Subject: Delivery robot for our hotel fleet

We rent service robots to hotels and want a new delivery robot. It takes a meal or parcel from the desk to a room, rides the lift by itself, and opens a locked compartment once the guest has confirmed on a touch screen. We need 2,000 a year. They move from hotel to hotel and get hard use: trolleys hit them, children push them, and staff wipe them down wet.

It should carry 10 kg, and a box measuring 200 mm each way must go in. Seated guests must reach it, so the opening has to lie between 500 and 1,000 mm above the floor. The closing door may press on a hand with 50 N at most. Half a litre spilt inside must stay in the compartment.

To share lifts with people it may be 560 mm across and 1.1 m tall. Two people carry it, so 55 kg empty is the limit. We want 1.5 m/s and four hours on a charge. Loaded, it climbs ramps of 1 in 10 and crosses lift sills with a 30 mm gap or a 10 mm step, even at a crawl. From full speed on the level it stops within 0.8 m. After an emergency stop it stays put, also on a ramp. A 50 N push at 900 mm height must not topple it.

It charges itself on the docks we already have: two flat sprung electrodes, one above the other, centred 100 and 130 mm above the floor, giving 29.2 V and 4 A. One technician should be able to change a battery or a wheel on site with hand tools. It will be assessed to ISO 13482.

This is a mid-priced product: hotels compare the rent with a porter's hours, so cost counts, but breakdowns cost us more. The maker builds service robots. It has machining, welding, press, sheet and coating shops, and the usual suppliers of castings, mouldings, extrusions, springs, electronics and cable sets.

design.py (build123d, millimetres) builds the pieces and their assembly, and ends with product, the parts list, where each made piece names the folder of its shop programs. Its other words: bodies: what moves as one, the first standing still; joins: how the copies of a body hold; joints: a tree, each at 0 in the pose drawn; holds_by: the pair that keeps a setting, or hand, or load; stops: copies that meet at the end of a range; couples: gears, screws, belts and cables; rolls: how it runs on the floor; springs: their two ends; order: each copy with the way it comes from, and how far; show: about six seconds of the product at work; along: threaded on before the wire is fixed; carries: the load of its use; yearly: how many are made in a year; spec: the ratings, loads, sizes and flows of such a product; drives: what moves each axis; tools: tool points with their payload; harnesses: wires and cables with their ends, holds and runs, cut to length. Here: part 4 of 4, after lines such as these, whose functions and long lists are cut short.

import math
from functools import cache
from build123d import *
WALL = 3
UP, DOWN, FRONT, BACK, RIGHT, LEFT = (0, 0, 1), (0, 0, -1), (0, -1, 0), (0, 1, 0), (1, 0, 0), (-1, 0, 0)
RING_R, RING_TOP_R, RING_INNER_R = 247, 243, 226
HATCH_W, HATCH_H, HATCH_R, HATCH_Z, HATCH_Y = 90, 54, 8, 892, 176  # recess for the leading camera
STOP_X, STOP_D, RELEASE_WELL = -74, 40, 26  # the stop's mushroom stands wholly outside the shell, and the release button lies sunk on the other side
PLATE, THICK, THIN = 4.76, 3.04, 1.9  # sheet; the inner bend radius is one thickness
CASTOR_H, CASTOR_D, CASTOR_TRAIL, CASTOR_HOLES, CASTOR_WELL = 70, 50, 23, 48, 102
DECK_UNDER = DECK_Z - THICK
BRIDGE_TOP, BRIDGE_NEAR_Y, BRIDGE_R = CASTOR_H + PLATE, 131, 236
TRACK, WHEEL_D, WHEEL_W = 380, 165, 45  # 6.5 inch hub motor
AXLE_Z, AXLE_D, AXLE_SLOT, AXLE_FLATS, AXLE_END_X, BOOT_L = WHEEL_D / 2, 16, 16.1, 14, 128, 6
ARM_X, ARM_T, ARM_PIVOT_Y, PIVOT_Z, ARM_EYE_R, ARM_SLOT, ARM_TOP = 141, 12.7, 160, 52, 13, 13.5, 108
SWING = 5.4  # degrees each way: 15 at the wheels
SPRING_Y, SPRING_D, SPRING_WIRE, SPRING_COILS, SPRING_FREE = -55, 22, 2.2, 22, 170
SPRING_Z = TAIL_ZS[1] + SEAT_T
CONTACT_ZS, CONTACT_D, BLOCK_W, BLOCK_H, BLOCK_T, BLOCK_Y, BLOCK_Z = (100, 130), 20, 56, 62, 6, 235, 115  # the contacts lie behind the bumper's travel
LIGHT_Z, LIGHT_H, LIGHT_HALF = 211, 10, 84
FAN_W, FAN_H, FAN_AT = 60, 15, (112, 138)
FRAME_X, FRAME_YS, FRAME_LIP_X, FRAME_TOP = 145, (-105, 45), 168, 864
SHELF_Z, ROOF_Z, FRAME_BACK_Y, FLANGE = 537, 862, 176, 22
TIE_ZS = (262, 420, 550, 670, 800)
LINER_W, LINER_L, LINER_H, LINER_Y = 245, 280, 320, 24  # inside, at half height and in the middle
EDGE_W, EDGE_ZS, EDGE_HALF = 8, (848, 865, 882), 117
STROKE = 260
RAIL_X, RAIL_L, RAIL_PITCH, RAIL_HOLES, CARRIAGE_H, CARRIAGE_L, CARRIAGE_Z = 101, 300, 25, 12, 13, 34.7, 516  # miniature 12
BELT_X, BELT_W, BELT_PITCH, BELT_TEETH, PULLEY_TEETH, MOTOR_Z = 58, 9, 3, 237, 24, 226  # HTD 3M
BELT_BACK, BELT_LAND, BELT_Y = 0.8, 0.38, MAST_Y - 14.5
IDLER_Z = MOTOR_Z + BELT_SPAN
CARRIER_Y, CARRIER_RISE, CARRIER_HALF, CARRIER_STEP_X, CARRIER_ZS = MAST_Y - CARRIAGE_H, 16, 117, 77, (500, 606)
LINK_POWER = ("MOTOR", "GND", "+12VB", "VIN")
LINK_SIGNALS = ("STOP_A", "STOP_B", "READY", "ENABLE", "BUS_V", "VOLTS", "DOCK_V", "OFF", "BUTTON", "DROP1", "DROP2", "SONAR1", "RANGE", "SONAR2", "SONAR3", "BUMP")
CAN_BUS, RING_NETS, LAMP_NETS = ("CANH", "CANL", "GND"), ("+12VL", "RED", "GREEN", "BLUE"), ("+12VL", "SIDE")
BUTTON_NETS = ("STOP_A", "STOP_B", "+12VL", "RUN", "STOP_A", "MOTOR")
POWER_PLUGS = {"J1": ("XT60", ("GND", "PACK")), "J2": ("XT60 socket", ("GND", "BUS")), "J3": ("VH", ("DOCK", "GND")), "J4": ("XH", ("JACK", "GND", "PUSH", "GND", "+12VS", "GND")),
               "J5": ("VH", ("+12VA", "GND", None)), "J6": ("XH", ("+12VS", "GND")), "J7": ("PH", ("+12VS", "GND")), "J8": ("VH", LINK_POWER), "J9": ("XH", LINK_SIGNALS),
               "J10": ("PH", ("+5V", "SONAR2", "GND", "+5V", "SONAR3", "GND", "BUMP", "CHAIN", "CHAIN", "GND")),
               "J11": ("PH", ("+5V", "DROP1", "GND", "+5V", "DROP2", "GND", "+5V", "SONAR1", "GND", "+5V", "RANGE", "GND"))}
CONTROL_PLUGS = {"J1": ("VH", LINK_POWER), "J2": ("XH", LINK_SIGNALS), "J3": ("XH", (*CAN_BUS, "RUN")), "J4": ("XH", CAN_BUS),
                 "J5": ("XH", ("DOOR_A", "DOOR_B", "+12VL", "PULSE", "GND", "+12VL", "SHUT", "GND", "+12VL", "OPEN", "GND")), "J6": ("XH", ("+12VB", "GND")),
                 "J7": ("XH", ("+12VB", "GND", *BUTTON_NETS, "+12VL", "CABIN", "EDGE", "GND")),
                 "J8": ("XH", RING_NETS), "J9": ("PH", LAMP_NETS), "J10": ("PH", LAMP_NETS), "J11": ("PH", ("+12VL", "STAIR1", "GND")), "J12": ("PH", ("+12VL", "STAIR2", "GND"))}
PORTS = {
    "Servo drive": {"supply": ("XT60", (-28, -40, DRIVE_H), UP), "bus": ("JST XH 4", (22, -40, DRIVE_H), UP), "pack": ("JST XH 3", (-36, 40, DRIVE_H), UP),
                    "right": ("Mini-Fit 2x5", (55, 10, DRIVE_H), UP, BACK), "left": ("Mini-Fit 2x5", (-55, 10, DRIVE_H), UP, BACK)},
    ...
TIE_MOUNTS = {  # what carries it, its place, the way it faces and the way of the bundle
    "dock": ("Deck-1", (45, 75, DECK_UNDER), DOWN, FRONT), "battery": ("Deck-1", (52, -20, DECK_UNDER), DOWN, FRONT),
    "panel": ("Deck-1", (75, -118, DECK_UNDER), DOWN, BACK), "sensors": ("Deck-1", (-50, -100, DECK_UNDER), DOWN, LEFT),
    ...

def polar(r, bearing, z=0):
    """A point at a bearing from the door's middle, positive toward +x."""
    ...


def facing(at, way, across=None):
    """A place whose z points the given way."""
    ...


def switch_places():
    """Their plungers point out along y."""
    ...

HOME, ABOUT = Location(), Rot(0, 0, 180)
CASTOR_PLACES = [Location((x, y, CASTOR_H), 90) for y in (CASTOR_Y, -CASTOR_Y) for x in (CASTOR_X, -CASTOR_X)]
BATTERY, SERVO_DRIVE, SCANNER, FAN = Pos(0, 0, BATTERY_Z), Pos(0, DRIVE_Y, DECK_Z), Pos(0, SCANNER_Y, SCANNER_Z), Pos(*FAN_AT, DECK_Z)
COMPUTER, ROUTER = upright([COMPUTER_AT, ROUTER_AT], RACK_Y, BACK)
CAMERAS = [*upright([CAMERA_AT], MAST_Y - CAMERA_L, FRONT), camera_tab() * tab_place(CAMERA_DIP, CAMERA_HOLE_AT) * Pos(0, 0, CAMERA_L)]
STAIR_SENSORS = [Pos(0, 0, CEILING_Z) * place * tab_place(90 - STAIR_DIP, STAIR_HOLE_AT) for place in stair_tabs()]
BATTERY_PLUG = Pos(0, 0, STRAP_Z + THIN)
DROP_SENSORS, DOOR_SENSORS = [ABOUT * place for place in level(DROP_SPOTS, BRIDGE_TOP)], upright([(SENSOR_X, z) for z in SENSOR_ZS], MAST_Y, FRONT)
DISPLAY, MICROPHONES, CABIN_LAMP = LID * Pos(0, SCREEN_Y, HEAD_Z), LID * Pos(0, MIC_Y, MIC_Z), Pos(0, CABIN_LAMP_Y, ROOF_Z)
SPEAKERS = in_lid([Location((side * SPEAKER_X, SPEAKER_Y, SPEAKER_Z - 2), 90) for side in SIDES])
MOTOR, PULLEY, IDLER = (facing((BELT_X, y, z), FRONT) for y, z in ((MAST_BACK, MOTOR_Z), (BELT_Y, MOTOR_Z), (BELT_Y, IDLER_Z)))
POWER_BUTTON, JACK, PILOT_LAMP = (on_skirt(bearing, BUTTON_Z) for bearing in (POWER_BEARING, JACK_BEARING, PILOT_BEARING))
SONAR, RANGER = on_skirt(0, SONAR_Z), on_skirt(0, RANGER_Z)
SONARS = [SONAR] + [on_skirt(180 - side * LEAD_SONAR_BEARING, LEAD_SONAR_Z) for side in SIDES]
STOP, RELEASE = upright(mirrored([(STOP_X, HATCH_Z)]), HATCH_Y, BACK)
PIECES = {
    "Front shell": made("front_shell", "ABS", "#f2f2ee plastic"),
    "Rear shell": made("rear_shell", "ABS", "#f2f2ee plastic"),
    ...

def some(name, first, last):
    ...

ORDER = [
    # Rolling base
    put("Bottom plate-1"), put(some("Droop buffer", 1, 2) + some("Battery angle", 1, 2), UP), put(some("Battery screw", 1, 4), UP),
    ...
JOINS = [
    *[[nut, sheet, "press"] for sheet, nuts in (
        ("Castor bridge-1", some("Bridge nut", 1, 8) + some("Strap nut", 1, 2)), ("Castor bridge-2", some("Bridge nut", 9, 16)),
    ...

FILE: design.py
# ==== Wiring
# PACK    battery, 25.6 V 20 Ah, by AWG12 to a 20 A fuse; its gauge reports over CAN. The dock (29.2 V, 4 A) charges it through an ideal diode, the jack (3 A) through a Schottky diode;
#         the dock's voltage is read, and wakes the robot
# BUS     25.6 V behind a 30 A relay: servo drive, limited to 16 A, and from it both hub motors with their encoders. Their peak torque takes 14 A from it at a standstill
# MOTOR   25.6 V behind a 2 A fuse and a second relay: the door's bridge on the control board. It also precharges BUS through a resistor. Both are read back before each start
# +12VA   2.2 A: computer; behind a 1 A fuse as +12VS: scanner, fan, pilot lamp
# +12VB   2.2 A, 3 A fuse: display with speakers and microphones, router; behind a 1.5 A fuse as +12VL: door encoder and sensors, stair sensors, light ring, side and cabin lamps
# +5V     0.15 A, 0.5 A fuse: drop sensors, sonars, range sensor; they and the two bumper switches in series report to the control board through the link, with 0 to 3 V
# Stop    Its first contact feeds both relays: the door's drops at once, and a capacitor holds the other for 1.5 s. Its second (RUN) is wired to the drive, which brakes by itself.
# Release While held it feeds MOTOR: the door can open, and the drive wakes and frees the wheels, on the 5 W that the precharge resistor passes
# Door    It opens again when the safety edge is touched, the encoder slows or the current rises
# The drop sensors guard only the trailing side, to which the robot backs off its dock at 0.2 m/s. The cameras live on the computer's USB.

WHEEL_SIDES = ((1, "right", 1), (2, "left", -1))
COLOURS = ("white", "yellow", "blue", "green", "orange", "violet", "grey", "brown")


def end(copy, by, place, **more):
    plane = Plane(place)
    return {"on": copy, "by": by, **{key: [round(v, 3) for v in value] for key, value in (("at", plane.origin), ("out", plane.z_dir), ("row", plane.x_dir))}, **more}


def port(copy, place, name):
    kind, *mouth = PORTS[copy.split("-")[0]][name]
    return end(copy, kind, place * facing(*mouth), keyed="label and length")


def lead(copy, place, at, way, across=None):
    return end(copy, "lead", place * facing(at, way, across))


def header(board, ref):
    return {"board": board if "-" in board else f"{board} board-1", "ref": ref, "keyed": "label and length"}


def inline(on, by, at, out, row, mates=None):
    """One half of a plug pair that lies on a piece; the half that names its mate faces the other way."""
    return {"on": on, "by": by, "at": at, "out": [-v for v in out] if mates else out, "row": row, **({"mates": mates} if mates else {})}


def sensor_plug(copy, place, deep):
    return end(copy, "M8 3", place * facing((0, 0, -deep), DOWN), keyed="label and length")


def mount(name, d):
    _, at, way, along = TIE_MOUNTS[name]
    return {"tie": f"Tie mount-{list(TIE_MOUNTS).index(name) + 1}", "at": list(Vector(at) + Vector(way) * (4.7 + d / 2)), "along": along}


def lip_tie(side, z, d):
    return {"tie": "Right frame-1" if side > 0 else "Left frame-1", "at": [side * (FRAME_LIP_X - 5), FRAME_YS[1] + 0.2 + d / 2, z], "along": UP}


def trunk_ties(side, d):
    return {f"t{k}": lip_tie(side, z, d) for k, z in enumerate(TIE_ZS[2:])}


def fork(at, along):
    return {"at": at, "along": along}


def wires(start, nets, *branches):
    """From the pins of one plug in turn; each branch is an end, its number of wires, their size and their current."""
    pins = [(f"{name}.{k + 1}", size, amps) for name, count, size, amps in branches for k in range(count)]
    return [[net, f"{start}.{k}", pin, f"{size} {'black' if net == 'GND' else 'red' if net[0] == '+' or amps > 2.5 else COLOURS[k % len(COLOURS)]}", amps]
            for k, (net, (pin, size, amps)) in enumerate(zip(nets, pins), 1)]


def harness(name, after, ends, runs, holds=None, **contents):
    return {"name": name, "after": after, "ends": ends, "holds": holds or {}, "runs": runs, **contents}


def jumper(name, after, a, b, way, nets, size, amps, holds=None, cover=None):
    run = ["a", *way, "b"]
    return harness(name, after, {"a": a, "b": b}, [{"via": run, "cover": cover} if cover else run], holds, wires=wires("a", nets, ("b", len(nets), size, amps)))


def patch(name, after, a, b, way, kind, holds=None):
    return harness(name, after, {"a": a, "b": b}, [["a", *way, "b"]], holds, cables=[{**kind, "from": "a", "to": "b"}])


LAN, USB = {"kind": "Cat6 slim patch cable", "d": 3.8}, {"kind": "USB cable", "d": 3.8, "amps": 0.4}
MOTOR_CORES = [(net, f"{colour} 1 mm2", 6.3) for net, colour in zip("UVW", ("yellow", "green", "blue"))]
MOTOR_CORES += [(net, colour, 0.05) for net, colour in zip(("+5V", "GND", "HALL_U", "HALL_V", "HALL_W", "A", "B"), ("red", "black", "white", "orange", "violet", "grey", "brown"))]
BASE_DONE, RACK_DONE, SHELF_DONE, ROOF_DONE = "Board screw-1", "Rack screw-3", "Shelf screw-3", "Panel screw-1"
CONTACT_PAIR, PANEL_PAIR = ("Contact bracket-1", "XT30", [0, 178, BRIDGE_TOP + THICK + 2.7], BACK, RIGHT), ("Deck-1", "JST SM 6", [120, -170, DECK_UNDER - 3.3], RIGHT, BACK)
BUTTON_PAIR, EDGE_PAIR = ("Roof-1", "JST SM 6", [-25, 88, ROOF_Z + 3.3], LEFT, BACK), ("Roof-1", "JST SM 2", [105, -25, ROOF_Z + 3.3], FRONT, RIGHT)

HARNESSES = [
    jumper("Battery lead", BASE_DONE, header("Power", "J1"), lead("Battery plug-1", BATTERY_PLUG, (-10, -10, 8), LEFT, BACK),
           [255, [-86, -74, 266], [-104, -76, 235], [-102, -74, 196], [-88, -56, 178], [-50, -20, 177]], POWER_PLUGS["J1"][1], "AWG12 silicone", 19),
    jumper("Battery gauge", BASE_DONE, port("Servo drive-1", SERVO_DRIVE, "pack"), lead("Battery plug-1", BATTERY_PLUG, (-10, 12, 8), LEFT, BACK),
           [175, [-58, 98, 246], [-92, 82, 225], [-99, 70, 196], [-85, 56, 182], "t", 65], CAN_BUS, "AWG26", 0.05, {"t": mount("gauge", 2.6)}, "twisted"),
    jumper("Drive supply", BASE_DONE, header("Power", "J2"), port("Servo drive-1", SERVO_DRIVE, "supply"), [100, [-48, 5, 268]], POWER_PLUGS["J2"][1], "AWG12 silicone", 16),
    *[harness(f"Motor {name}", BASE_DONE, {"a": lead(f"Hub stator-{k}", HOME, (side * (AXLE_END_X - BOOT_L), 0, AXLE_Z), (-side, 0, 0)), "b": port("Servo drive-1", SERVO_DRIVE, name)},
              [["a", 310, [side * 98, 8, 100], [side * 96, 14, 150], [side * 100, 6, 195], [side * 98, 10, 245], [side * 78, 40, 280], "b"]],
              cables=[{"kind": "10x0.25 robot cable", "d": 7, "from": "a", "to": "b",  # its three phase cores are of 1 mm2
                       "cores": [[net, str(pin), str(pin), colour, amps] for pin, (net, colour, amps) in enumerate(MOTOR_CORES, 1)]}]) for k, name, side in WHEEL_SIDES],
    harness("Contacts", "Contact washer-1",
            {"plug": inline(*CONTACT_PAIR),
             **{name: end(f"Contact washer-{k}", "ring M4", facing((6, BLOCK_Y - 1, z), (1, -1, 0)), row=FRONT) for k, name, z in zip((1, 2), ("minus", "plus"), CONTACT_ZS)}},
            [["plus", 75, "plug"], ["minus", 50, "plug"]], wires=wires("plug", POWER_PLUGS["J3"][1], ("plus", 1, "AWG18", 4), ("minus", 1, "AWG18", 4))),
    harness("Dock", BASE_DONE,
            {"dock": header("Power", "J3"), "signal": header("Power", "J10"), "contacts": inline(*CONTACT_PAIR, "Contacts.plug"),
             **{f"{name} sonar": sensor_plug(f"Sonar-{k + 1}", SONARS[k], 24) for k, name, _ in WHEEL_SIDES},
             **{f"{name} switch": lead(f"Bumper switch-{k}", switch_places()[k - 1], (0, 0, 10), UP) for k, name, _ in WHEEL_SIDES}},
            [["contacts", 110, "rise"], ["right sonar", 170, [75, 140, 105], "rise"], ["right switch", 150, [95, 170, 135], "rise"],
             ["left sonar", 150, [-50, 135, 105], [-85, 118, 150], "t0"], ["left switch", 150, [-100, 160, 140], "t0"], ["t0", 125, [-10, 135, 165], [25, 138, 142], "rise"], ["rise", 60, "t1"],
             {"via": ["t1", 100, "t2", 155, [75, -66, 178], [97, -71, 195], [98, -68, 230], "top"], "cover": "tape"}, ["top", 41, "dock"], ["top", 55, "signal"]],
            {"rise": fork([40, 120, 155], (0, -0.6, 0.8)), "t0": mount("bumper", 2.8), "t1": mount("dock", 6), "t2": mount("battery", 6), "top": fork([92, -60, 255], LEFT)},
            wires=wires("dock", POWER_PLUGS["J3"][1], ("contacts", 2, "AWG18", 4))
            + wires("signal", POWER_PLUGS["J10"][1], *[(f"{name} {kind}", count, "AWG26", 0.03) for kind, count in (("sonar", 3), ("switch", 2)) for _, name, _ in WHEEL_SIDES])),
    jumper("Fan lead", BASE_DONE, header("Power", "J7"), lead("Fan-1", FAN, (-16, -FAN_W / 2, 7), FRONT), [95, [78, 6, 232], [80, 28, 212], "t", 50], POWER_PLUGS["J7"][1], "AWG26", 0.13,
           {"t": mount("fan", 2)}),
    harness("Scanner", RACK_DONE, {"board": header("Power", "J6"), "supply": port("Scanner-1", SCANNER, "supply"), "a": port("Scanner-1", SCANNER, "net"),
                                   "b": port("Computer-1", COMPUTER, "scanner")},
            [["supply", 60, "t"], ["a", 36, "t"], ["t", 125, [6, 24, 245], "board"], ["t", 155, [-15, 50, 255], [-42, 2, 288], "b"]], {"t": mount("scanner", 5.4)},
            wires=wires("board", POWER_PLUGS["J6"][1], ("supply", 2, "AWG24", 0.35)), cables=[{**LAN, "from": "a", "to": "b"}]),
    jumper("Computer supply", RACK_DONE, header("Power", "J5"), port("Computer-1", COMPUTER, "supply"), [110, [-14, -12, 270]], POWER_PLUGS["J5"][1][:2], "AWG20", 1.7),
    jumper("Link supply", RACK_DONE, header("Power", "J8"), header("Control", "J1"), [120, [68, 10, 265], [84, 22, 300]], LINK_POWER, "AWG20", 2.2),
    jumper("Link signals", RACK_DONE, header("Power", "J9"), header("Control", "J2"), [135, [56, -12, 258], [52, 16, 296]], LINK_SIGNALS, "AWG24", 0.6),
    jumper("Drive bus", RACK_DONE, header("Control", "J3"), port("Servo drive-1", SERVO_DRIVE, "bus"), [130, [26, 22, 315]], CONTROL_PLUGS["J3"][1], "AWG26", 0.05, cover="twisted"),
    jumper("Computer bus", RACK_DONE, header("Control", "J4"), port("Computer-1", COMPUTER, "bus"), [80, [34, 14, 360], [28, 4, 382]], CAN_BUS, "AWG26", 0.05, cover="twisted"),
    jumper("Router supply", RACK_DONE, header("Control", "J6"), port("Router-1", ROUTER, "supply"), [70, [66, 16, 441]], CONTROL_PLUGS["J6"][1], "AWG24", 0.35),
    patch("Router net", RACK_DONE, port("Computer-1", COMPUTER, "router"), port("Router-1", ROUTER, "computer"), [69, [-18, -17, 488]], LAN),
    patch("Front camera", "Foot screw-7", port("Depth camera-1", CAMERAS[0], "data"), port("Computer-1", COMPUTER, "camera 1"),
          [38, "t1", 282, [-13, -146, 328], [-10, -133, 308], [-12, -100, 305], [-22, -60, 370], [-40, -42, 428], "t2", 165, [-108, -48, 444], [-116, -66, 470], [-108, -52, 487], [-105, -30, 488]],
          USB, {"t1": mount("data", 3.8), "t2": mount("camera", 3.8)}),

    harness("Door", "Foot screw-7",
            {"board": header("Control", "J5"), "motor": lead("Door motor-1", MOTOR, (0, 98, -30.5), DOWN),
             **{name: lead(f"Door sensor-{k + 1}", DOOR_SENSORS[k], (27, 0, 4.5), RIGHT) for k, name in enumerate(("shut", "open"))}},
            [["shut", 80, [-42, -141, 512], "t1"], ["t1", 140, "t2", 95, [-42, -143, 288], [-36, -134, 275], "sensors"], ["open", 70, [-38, -144, 256], [-36, -134, 269], "sensors"],
             ["sensors", 105, "fork"], ["motor", 65, "fork"],
             {"via": ["fork", 65, "t3", 215, [12, -50, 445], [5, -30, 462], [14, 12, 458], [42, 18, 428], "board"], "cover": "tape"}],
            {"t1": mount("shut", 2), "t2": mount("open", 2), "t3": mount("door", 4.6), "sensors": fork([-34, -108, 274], BACK), "fork": fork([22, -58, 335], UP)},
            wires=wires("board", CONTROL_PLUGS["J5"][1], ("motor", 5, "AWG24", 0.5), ("shut", 3, "AWG26", 0.02), ("open", 3, "AWG26", 0.02))),
    jumper("Side lamp right", SHELF_DONE, header("Control", "J10"), header("Lamp board-1", "J1"), [125, [130, 30, 385], [150, 58, 385], "t", 100, [180, 54, 442], [188, 36, 456]], LAMP_NETS, "AWG26", 0.06,
           {"t": lip_tie(1, TIE_ZS[1], 2)}),
    jumper("Side lamp left", SHELF_DONE, header("Control", "J9"), header("Lamp board-2", "J1"), [205, [24, 45, 420], [12, 72, 505], "t1", 85, "t2",
            210, [-125, 74, 510], [-132, 66, 410], [-148, 56, 390], "t3", 100, [-180, 54, 442], [-188, 36, 456]],
           LAMP_NETS, "AWG26", 0.06, {"t1": mount("shelf", 2), "t2": mount("shelf left", 2), "t3": lip_tie(-1, TIE_ZS[1], 2)}),
    harness("Skirt panel", "Socket nut-2",
            {"plug": inline(*PANEL_PAIR), "jack": lead("Charge socket-1", JACK, (0, 0, -14), DOWN), "button": lead("Push button-1", POWER_BUTTON, (0, 0, -18), DOWN),
             "lamp": lead("Pilot lamp-1", PILOT_LAMP, (0, 0, -14), DOWN)},
            [["jack", 22, "fork"], ["lamp", 60, "fork"], ["button", 95, [214, -38, 186], [206, -68, 186], "fork"], ["fork", 150, [198, -125, 163], [168, -162, 164], "plug"]],
            {"fork": fork([205, -100, 172], FRONT)}, wires=wires("plug", POWER_PLUGS["J4"][1], ("jack", 2, "AWG22", 3), ("button", 2, "AWG26", 0.01), ("lamp", 2, "AWG26", 0.02))),
    jumper("Panel link", BASE_DONE, inline(*PANEL_PAIR, "Skirt panel.plug"), header("Power", "J4"),
           [130, [80, -180, 160], [72, -160, 150], "t", 155, [103, -84, 195], [96, -86, 232], [72, -88, 242]], POWER_PLUGS["J4"][1], "AWG22", 3, {"t": mount("panel", 4.6)}),
    harness("Front sensors", BASE_DONE,
            {"board": header("Power", "J11"), "sonar": sensor_plug("Sonar-1", SONAR, 24), "range": sensor_plug("Range sensor-1", RANGER, 18),
             **{f"drop {k}": lead(f"Drop sensor-{k}", place, (0, 0, 14), UP) for k, place in enumerate(DROP_SENSORS, 1)}},
            [["drop 1", 105, "fork"], ["drop 2", 120, "fork"], ["range", 160, [0, -135, 95], "fork"], ["sonar", 150, [25, -150, 135], "fork"], ["fork", 70, "t"],
             {"via": ["t", 195, [-80, -100, 176], [-95, -83, 195], [-88, -92, 228], [-50, -90, 242], "board"], "cover": "tape"}],
            {"fork": fork([-20, -140, 150], UP), "t": mount("sensors", 4.6)},
            wires=wires("board", POWER_PLUGS["J11"][1], *[(name, 3, "AWG26", 0.03) for name in ("drop 1", "drop 2", "sonar", "range")])),
    *[jumper(f"Stair sensor {name}", "Ceiling screw-1", header("Control", ref), lead(f"Stair sensor-{k}", STAIR_SENSORS[k - 1], (0, 0, -30), DOWN), [length], CONTROL_PLUGS[ref][1], "AWG26", 0.03)
      for k, name, ref, length in ((1, "right", "J11", 135), (2, "left", "J12", 210))],
    harness("Light ring", "Ring screw-5",
            {"board": header("Control", "J8"), **{name: lead(f"Light strip-{k}", HOME, polar(RING_INNER_R + WALL + 1, 90 + side * (90 - LIGHT_HALF), LIGHT_Z), (0, -side, 0), UP)
                                                  for k, name, side in ((1, "front", -1), (2, "rear", 1))}},
            [["front", 39, [224, -10, 211], "fork"], ["rear", 39, [224, 10, 211], "fork"], ["fork", 115, [183, 30, 212], [174, 54, 226], "t", 140, [150, 56, 310], [126, 25, 330], "board"]],
            {"fork": fork([205, 0, 210], LEFT), "t": lip_tie(1, TIE_ZS[0], 3.4)}, wires=[wire for name in ("front", "rear") for wire in wires("board", RING_NETS, (name, 4, "AWG26", 0.35))]),
    *[jumper(f"Speaker {name}", "Lid screw-1", port("Display-1", DISPLAY, name), lead(f"Speaker-{k}", SPEAKERS[k - 1], (-10, side * 17, -6), (0, side, 0)), [50],
             ("SPEAKER+", "SPEAKER-"), "AWG26", 0.8) for k, name, side in WHEEL_SIDES],
    jumper("Microphones", "Lid screw-1", port("Display-1", DISPLAY, "microphones"), lead("Microphone array-1", MICROPHONES, (-10, 0, -4.5), LEFT), [170, [-62, 45, 897], [-45, -45, 890]],
           ("+5V", "D-", "D+", "GND"), "AWG28", 0.2, cover="twisted"),
    harness("Buttons", "Stop nut-1",
            {"plug": inline(*BUTTON_PAIR), "stop": lead("Stop body-1", STOP, (0, 0, -38), DOWN), "release": lead("Push button-2", RELEASE, (0, 0, -18), DOWN)},
            [["stop", 82, "plug"], ["release", 225, [40, 128, 896], [-45, 122, 896], [-72, 108, 880], "plug"]], wires=wires("plug", BUTTON_NETS, ("stop", 4, "AWG24", 0.06), ("release", 2, "AWG24", 0.6))),
    jumper("Edge lead", "Safety edge-1", inline(*EDGE_PAIR), lead("Safety edge-1", HOME, (95, -84.5, EDGE_ZS[1]), UP), [62], ("EDGE", "GND"), "AWG26", 0.01),
    harness("Head", ROOF_DONE,
            {"board": header("Control", "J7"), "display": port("Display-1", DISPLAY, "supply"), "a": port("Router-1", ROUTER, "display"), "b": port("Display-1", DISPLAY, "net"),
             "buttons": inline(*BUTTON_PAIR, "Buttons.plug"), "edge": inline(*EDGE_PAIR, "Edge lead.a"), "lamp": port("Cabin lamp-1", CABIN_LAMP, "supply")},
            [["board", 200, [115, 35, 428], [145, 60, 470], "t0"], ["a", 140, [128, 56, 478], "t0"],
             {"via": ["t0", 125, "t1", 135, "t2", 130, [160, 54, 855], [138, 60, 876], "t3"], "cover": "braid"},
             ["t3", 130, [62, 68, 872], [62, 92, 880], "display"], ["t3", 165, [45, 64, 870], [36, 100, 872], "b"],
             ["t3", 95, "t4", 52, "buttons"], ["t3", 110, [55, 40, 868], "lamp"], ["t3", 105, [80, 45, 868], [100, 15, 868], "edge"]],
            {**trunk_ties(1, 7.8), "t3": mount("roof right", 7.8), "t4": mount("roof", 4)},
            wires=wires("board", CONTROL_PLUGS["J7"][1], ("display", 2, "AWG22", 0.9), ("buttons", 6, "AWG24", 0.6), ("lamp", 2, "AWG26", 0.09), ("edge", 2, "AWG26", 0.01)),
            cables=[{**LAN, "from": "a", "to": "b"}]),
    patch("Rear camera", ROOF_DONE, port("Computer-1", COMPUTER, "camera 2"), port("Depth camera-2", CAMERAS[1], "data"),
          [170, [-95, 20, 498], [-140, 58, 505], "t0", 125, "t1", 135, [-158, 62, 735], "t2", 145, [-160, 54, 855], [-135, 64, 876], "t3", 175, [-25, 70, 866], [8, 115, 868]], USB,
          {**trunk_ties(-1, 3.8), "t3": mount("roof left", 3.8)}),
]

CASTOR_AXES = [(k, place.position) for k, place in enumerate(CASTOR_PLACES, 1)]

product = {
    "name": "Hotel delivery robot",
    "yearly": 2000,
    "pieces": PIECES,
    "bodies": {
        "frame": ["Bottom plate-1"],
        "swing frame": ["Torque tube-1", *some("Axle screw", 1, 4), *[copy for name in ("Swing arm", "Axle cap", "Hub stator", "Pivot bush", "Seat washer") for copy in some(name, 1, 2)]],
        **{f"{name} wheel": [f"Hub rotor-{k}", f"Tyre-{k}"] for k, name, _ in WHEEL_SIDES},
        **{f"castor {part} {k}": [f"Castor {part}-{k}"] for k, _ in CASTOR_AXES for part in ("fork", "wheel")},
        "door": ["Door-1", "Door back-1", "Door carrier-1", "Belt block-1", "Belt plate-1", *some("Carriage", 1, 2), *some("Carriage screw", 1, 8), *some("Carrier screw", 1, 2),
                 *some("Door screw", 1, 4), *some("Belt screw", 1, 4)],
        "door pulley": ["Door motor shaft-1", "Drive pulley-1", "Pulley screw-1"],
        "idler": ["Idler pulley-1"],  # its bearings stand still as one ring
        "stop button": ["Stop head-1"],
    },
    "joins": JOINS,
    "joints": [
        {"name": "suspension", "type": "hinge", "on": "frame", "moves": "swing frame", "at": [0, ARM_PIVOT_Y, PIVOT_Z], "axis": LEFT, "range": [-SWING, SWING]},
        *[{"name": f"{name} wheel", "type": "hinge", "on": "swing frame", "moves": f"{name} wheel", "at": [side * TRACK / 2, 0, AXLE_Z], "axis": LEFT} for _, name, side in WHEEL_SIDES],
        *[joint for k, at in CASTOR_AXES for joint in (
            {"name": f"castor swivel {k}", "type": "hinge", "on": "frame", "moves": f"castor fork {k}", "at": list(at), "axis": UP},
            {"name": f"castor wheel {k}", "type": "hinge", "on": f"castor fork {k}", "moves": f"castor wheel {k}", "at": [at.X, at.Y - CASTOR_TRAIL, CASTOR_D / 2], "axis": LEFT})],
        {"name": "door", "type": "slide", "on": "frame", "moves": "door", "at": [RAIL_X, CARRIER_Y, CARRIAGE_Z], "axis": DOWN, "range": [0, STROKE]},
        {"name": "door pulley", "type": "hinge", "on": "frame", "moves": "door pulley", "at": [BELT_X, BELT_Y, MOTOR_Z], "axis": FRONT},
        {"name": "idler", "type": "hinge", "on": "frame", "moves": "idler", "at": [BELT_X, BELT_Y, IDLER_Z], "axis": FRONT},
        {"name": "stop button", "type": "slide", "on": "frame", "moves": "stop button", "at": [STOP_X, HATCH_Y, HATCH_Z], "axis": FRONT, "range": [0, 4],
         "holds_by": ["Stop body-1", "Stop head-1"]},  # it latches inside, and a twist lets it go
    ],
    "stops": [
        {"joint": "suspension", "at": SWING, "between": ["Swing arm-1", "Buffer-1"]}, {"joint": "suspension", "at": -SWING, "between": ["Swing arm-1", "Droop buffer-1"]},
        {"joint": "door", "at": 0, "between": ["Carriage-1", "Buffer-3"]}, {"joint": "door", "at": STROKE, "between": ["Carriage-1", "Buffer-4"]},
    ],
    "couples": [
        {"follows": "door pulley", "drive": "door", "ratio": 360 / (PULLEY_TEETH * BELT_PITCH), "between": ["Drive pulley-1", "Belt plate-1"], "belt": "Belt-1"},
        {"follows": "idler", "drive": "door pulley", "ratio": 1, "between": ["Idler pulley-1", "Drive pulley-1"], "belt": "Belt-1"},
    ],
    "springs": [{"copy": f"Spring-{k}", "from": ["swing frame", [side * ARM_X, SPRING_Y, SPRING_Z]], "to": ["frame", [side * ARM_X, SPRING_Y, DECK_UNDER]]}
                for k, _, side in WHEEL_SIDES],
    "rolls": {"along": BACK, "wheels": [[f"{name} wheel", f"Tyre-{k}"] for k, name, _ in WHEEL_SIDES] + [[f"castor wheel {k}", f"Castor wheel-{k}"] for k, _ in CASTOR_AXES]},
    "drives": [
        *[{"joint": f"{name} wheel", "by": [f"Hub stator-{k}", f"Hub rotor-{k}"], "rated": 5, "peak": 15, "speed": 1044} for k, name, _ in WHEEL_SIDES],  # 1.5 m/s
        {"joint": "door", "by": ["Door motor-1", "Door motor shaft-1"], "rated": 40, "peak": 40, "speed": 100},
    ],
    "tools": [{"on": "Liner-1", "at": [0, LINER_Y, SHELF_Z + WALL], "payload_kg": 10}],
    "carries": [{"on": ["Liner-1"], "newtons": 100}],
    "harnesses": HARNESSES,
    "order": ORDER,
    "show": [{"move": {"roll": 700}, "seconds": 1.6}, {"light": True, "seconds": 0.4}, {"move": {"door": STROKE}, "seconds": 2.2}, {"move": {"door": 0}, "seconds": 2.2},
             {"move": {"roll": 0}, "seconds": 1.6}],
    "spec": {"size": [500, 500, 970], "grams": 47000, "volts": 25.6, "watts": 110, "run_hours": 4},
}
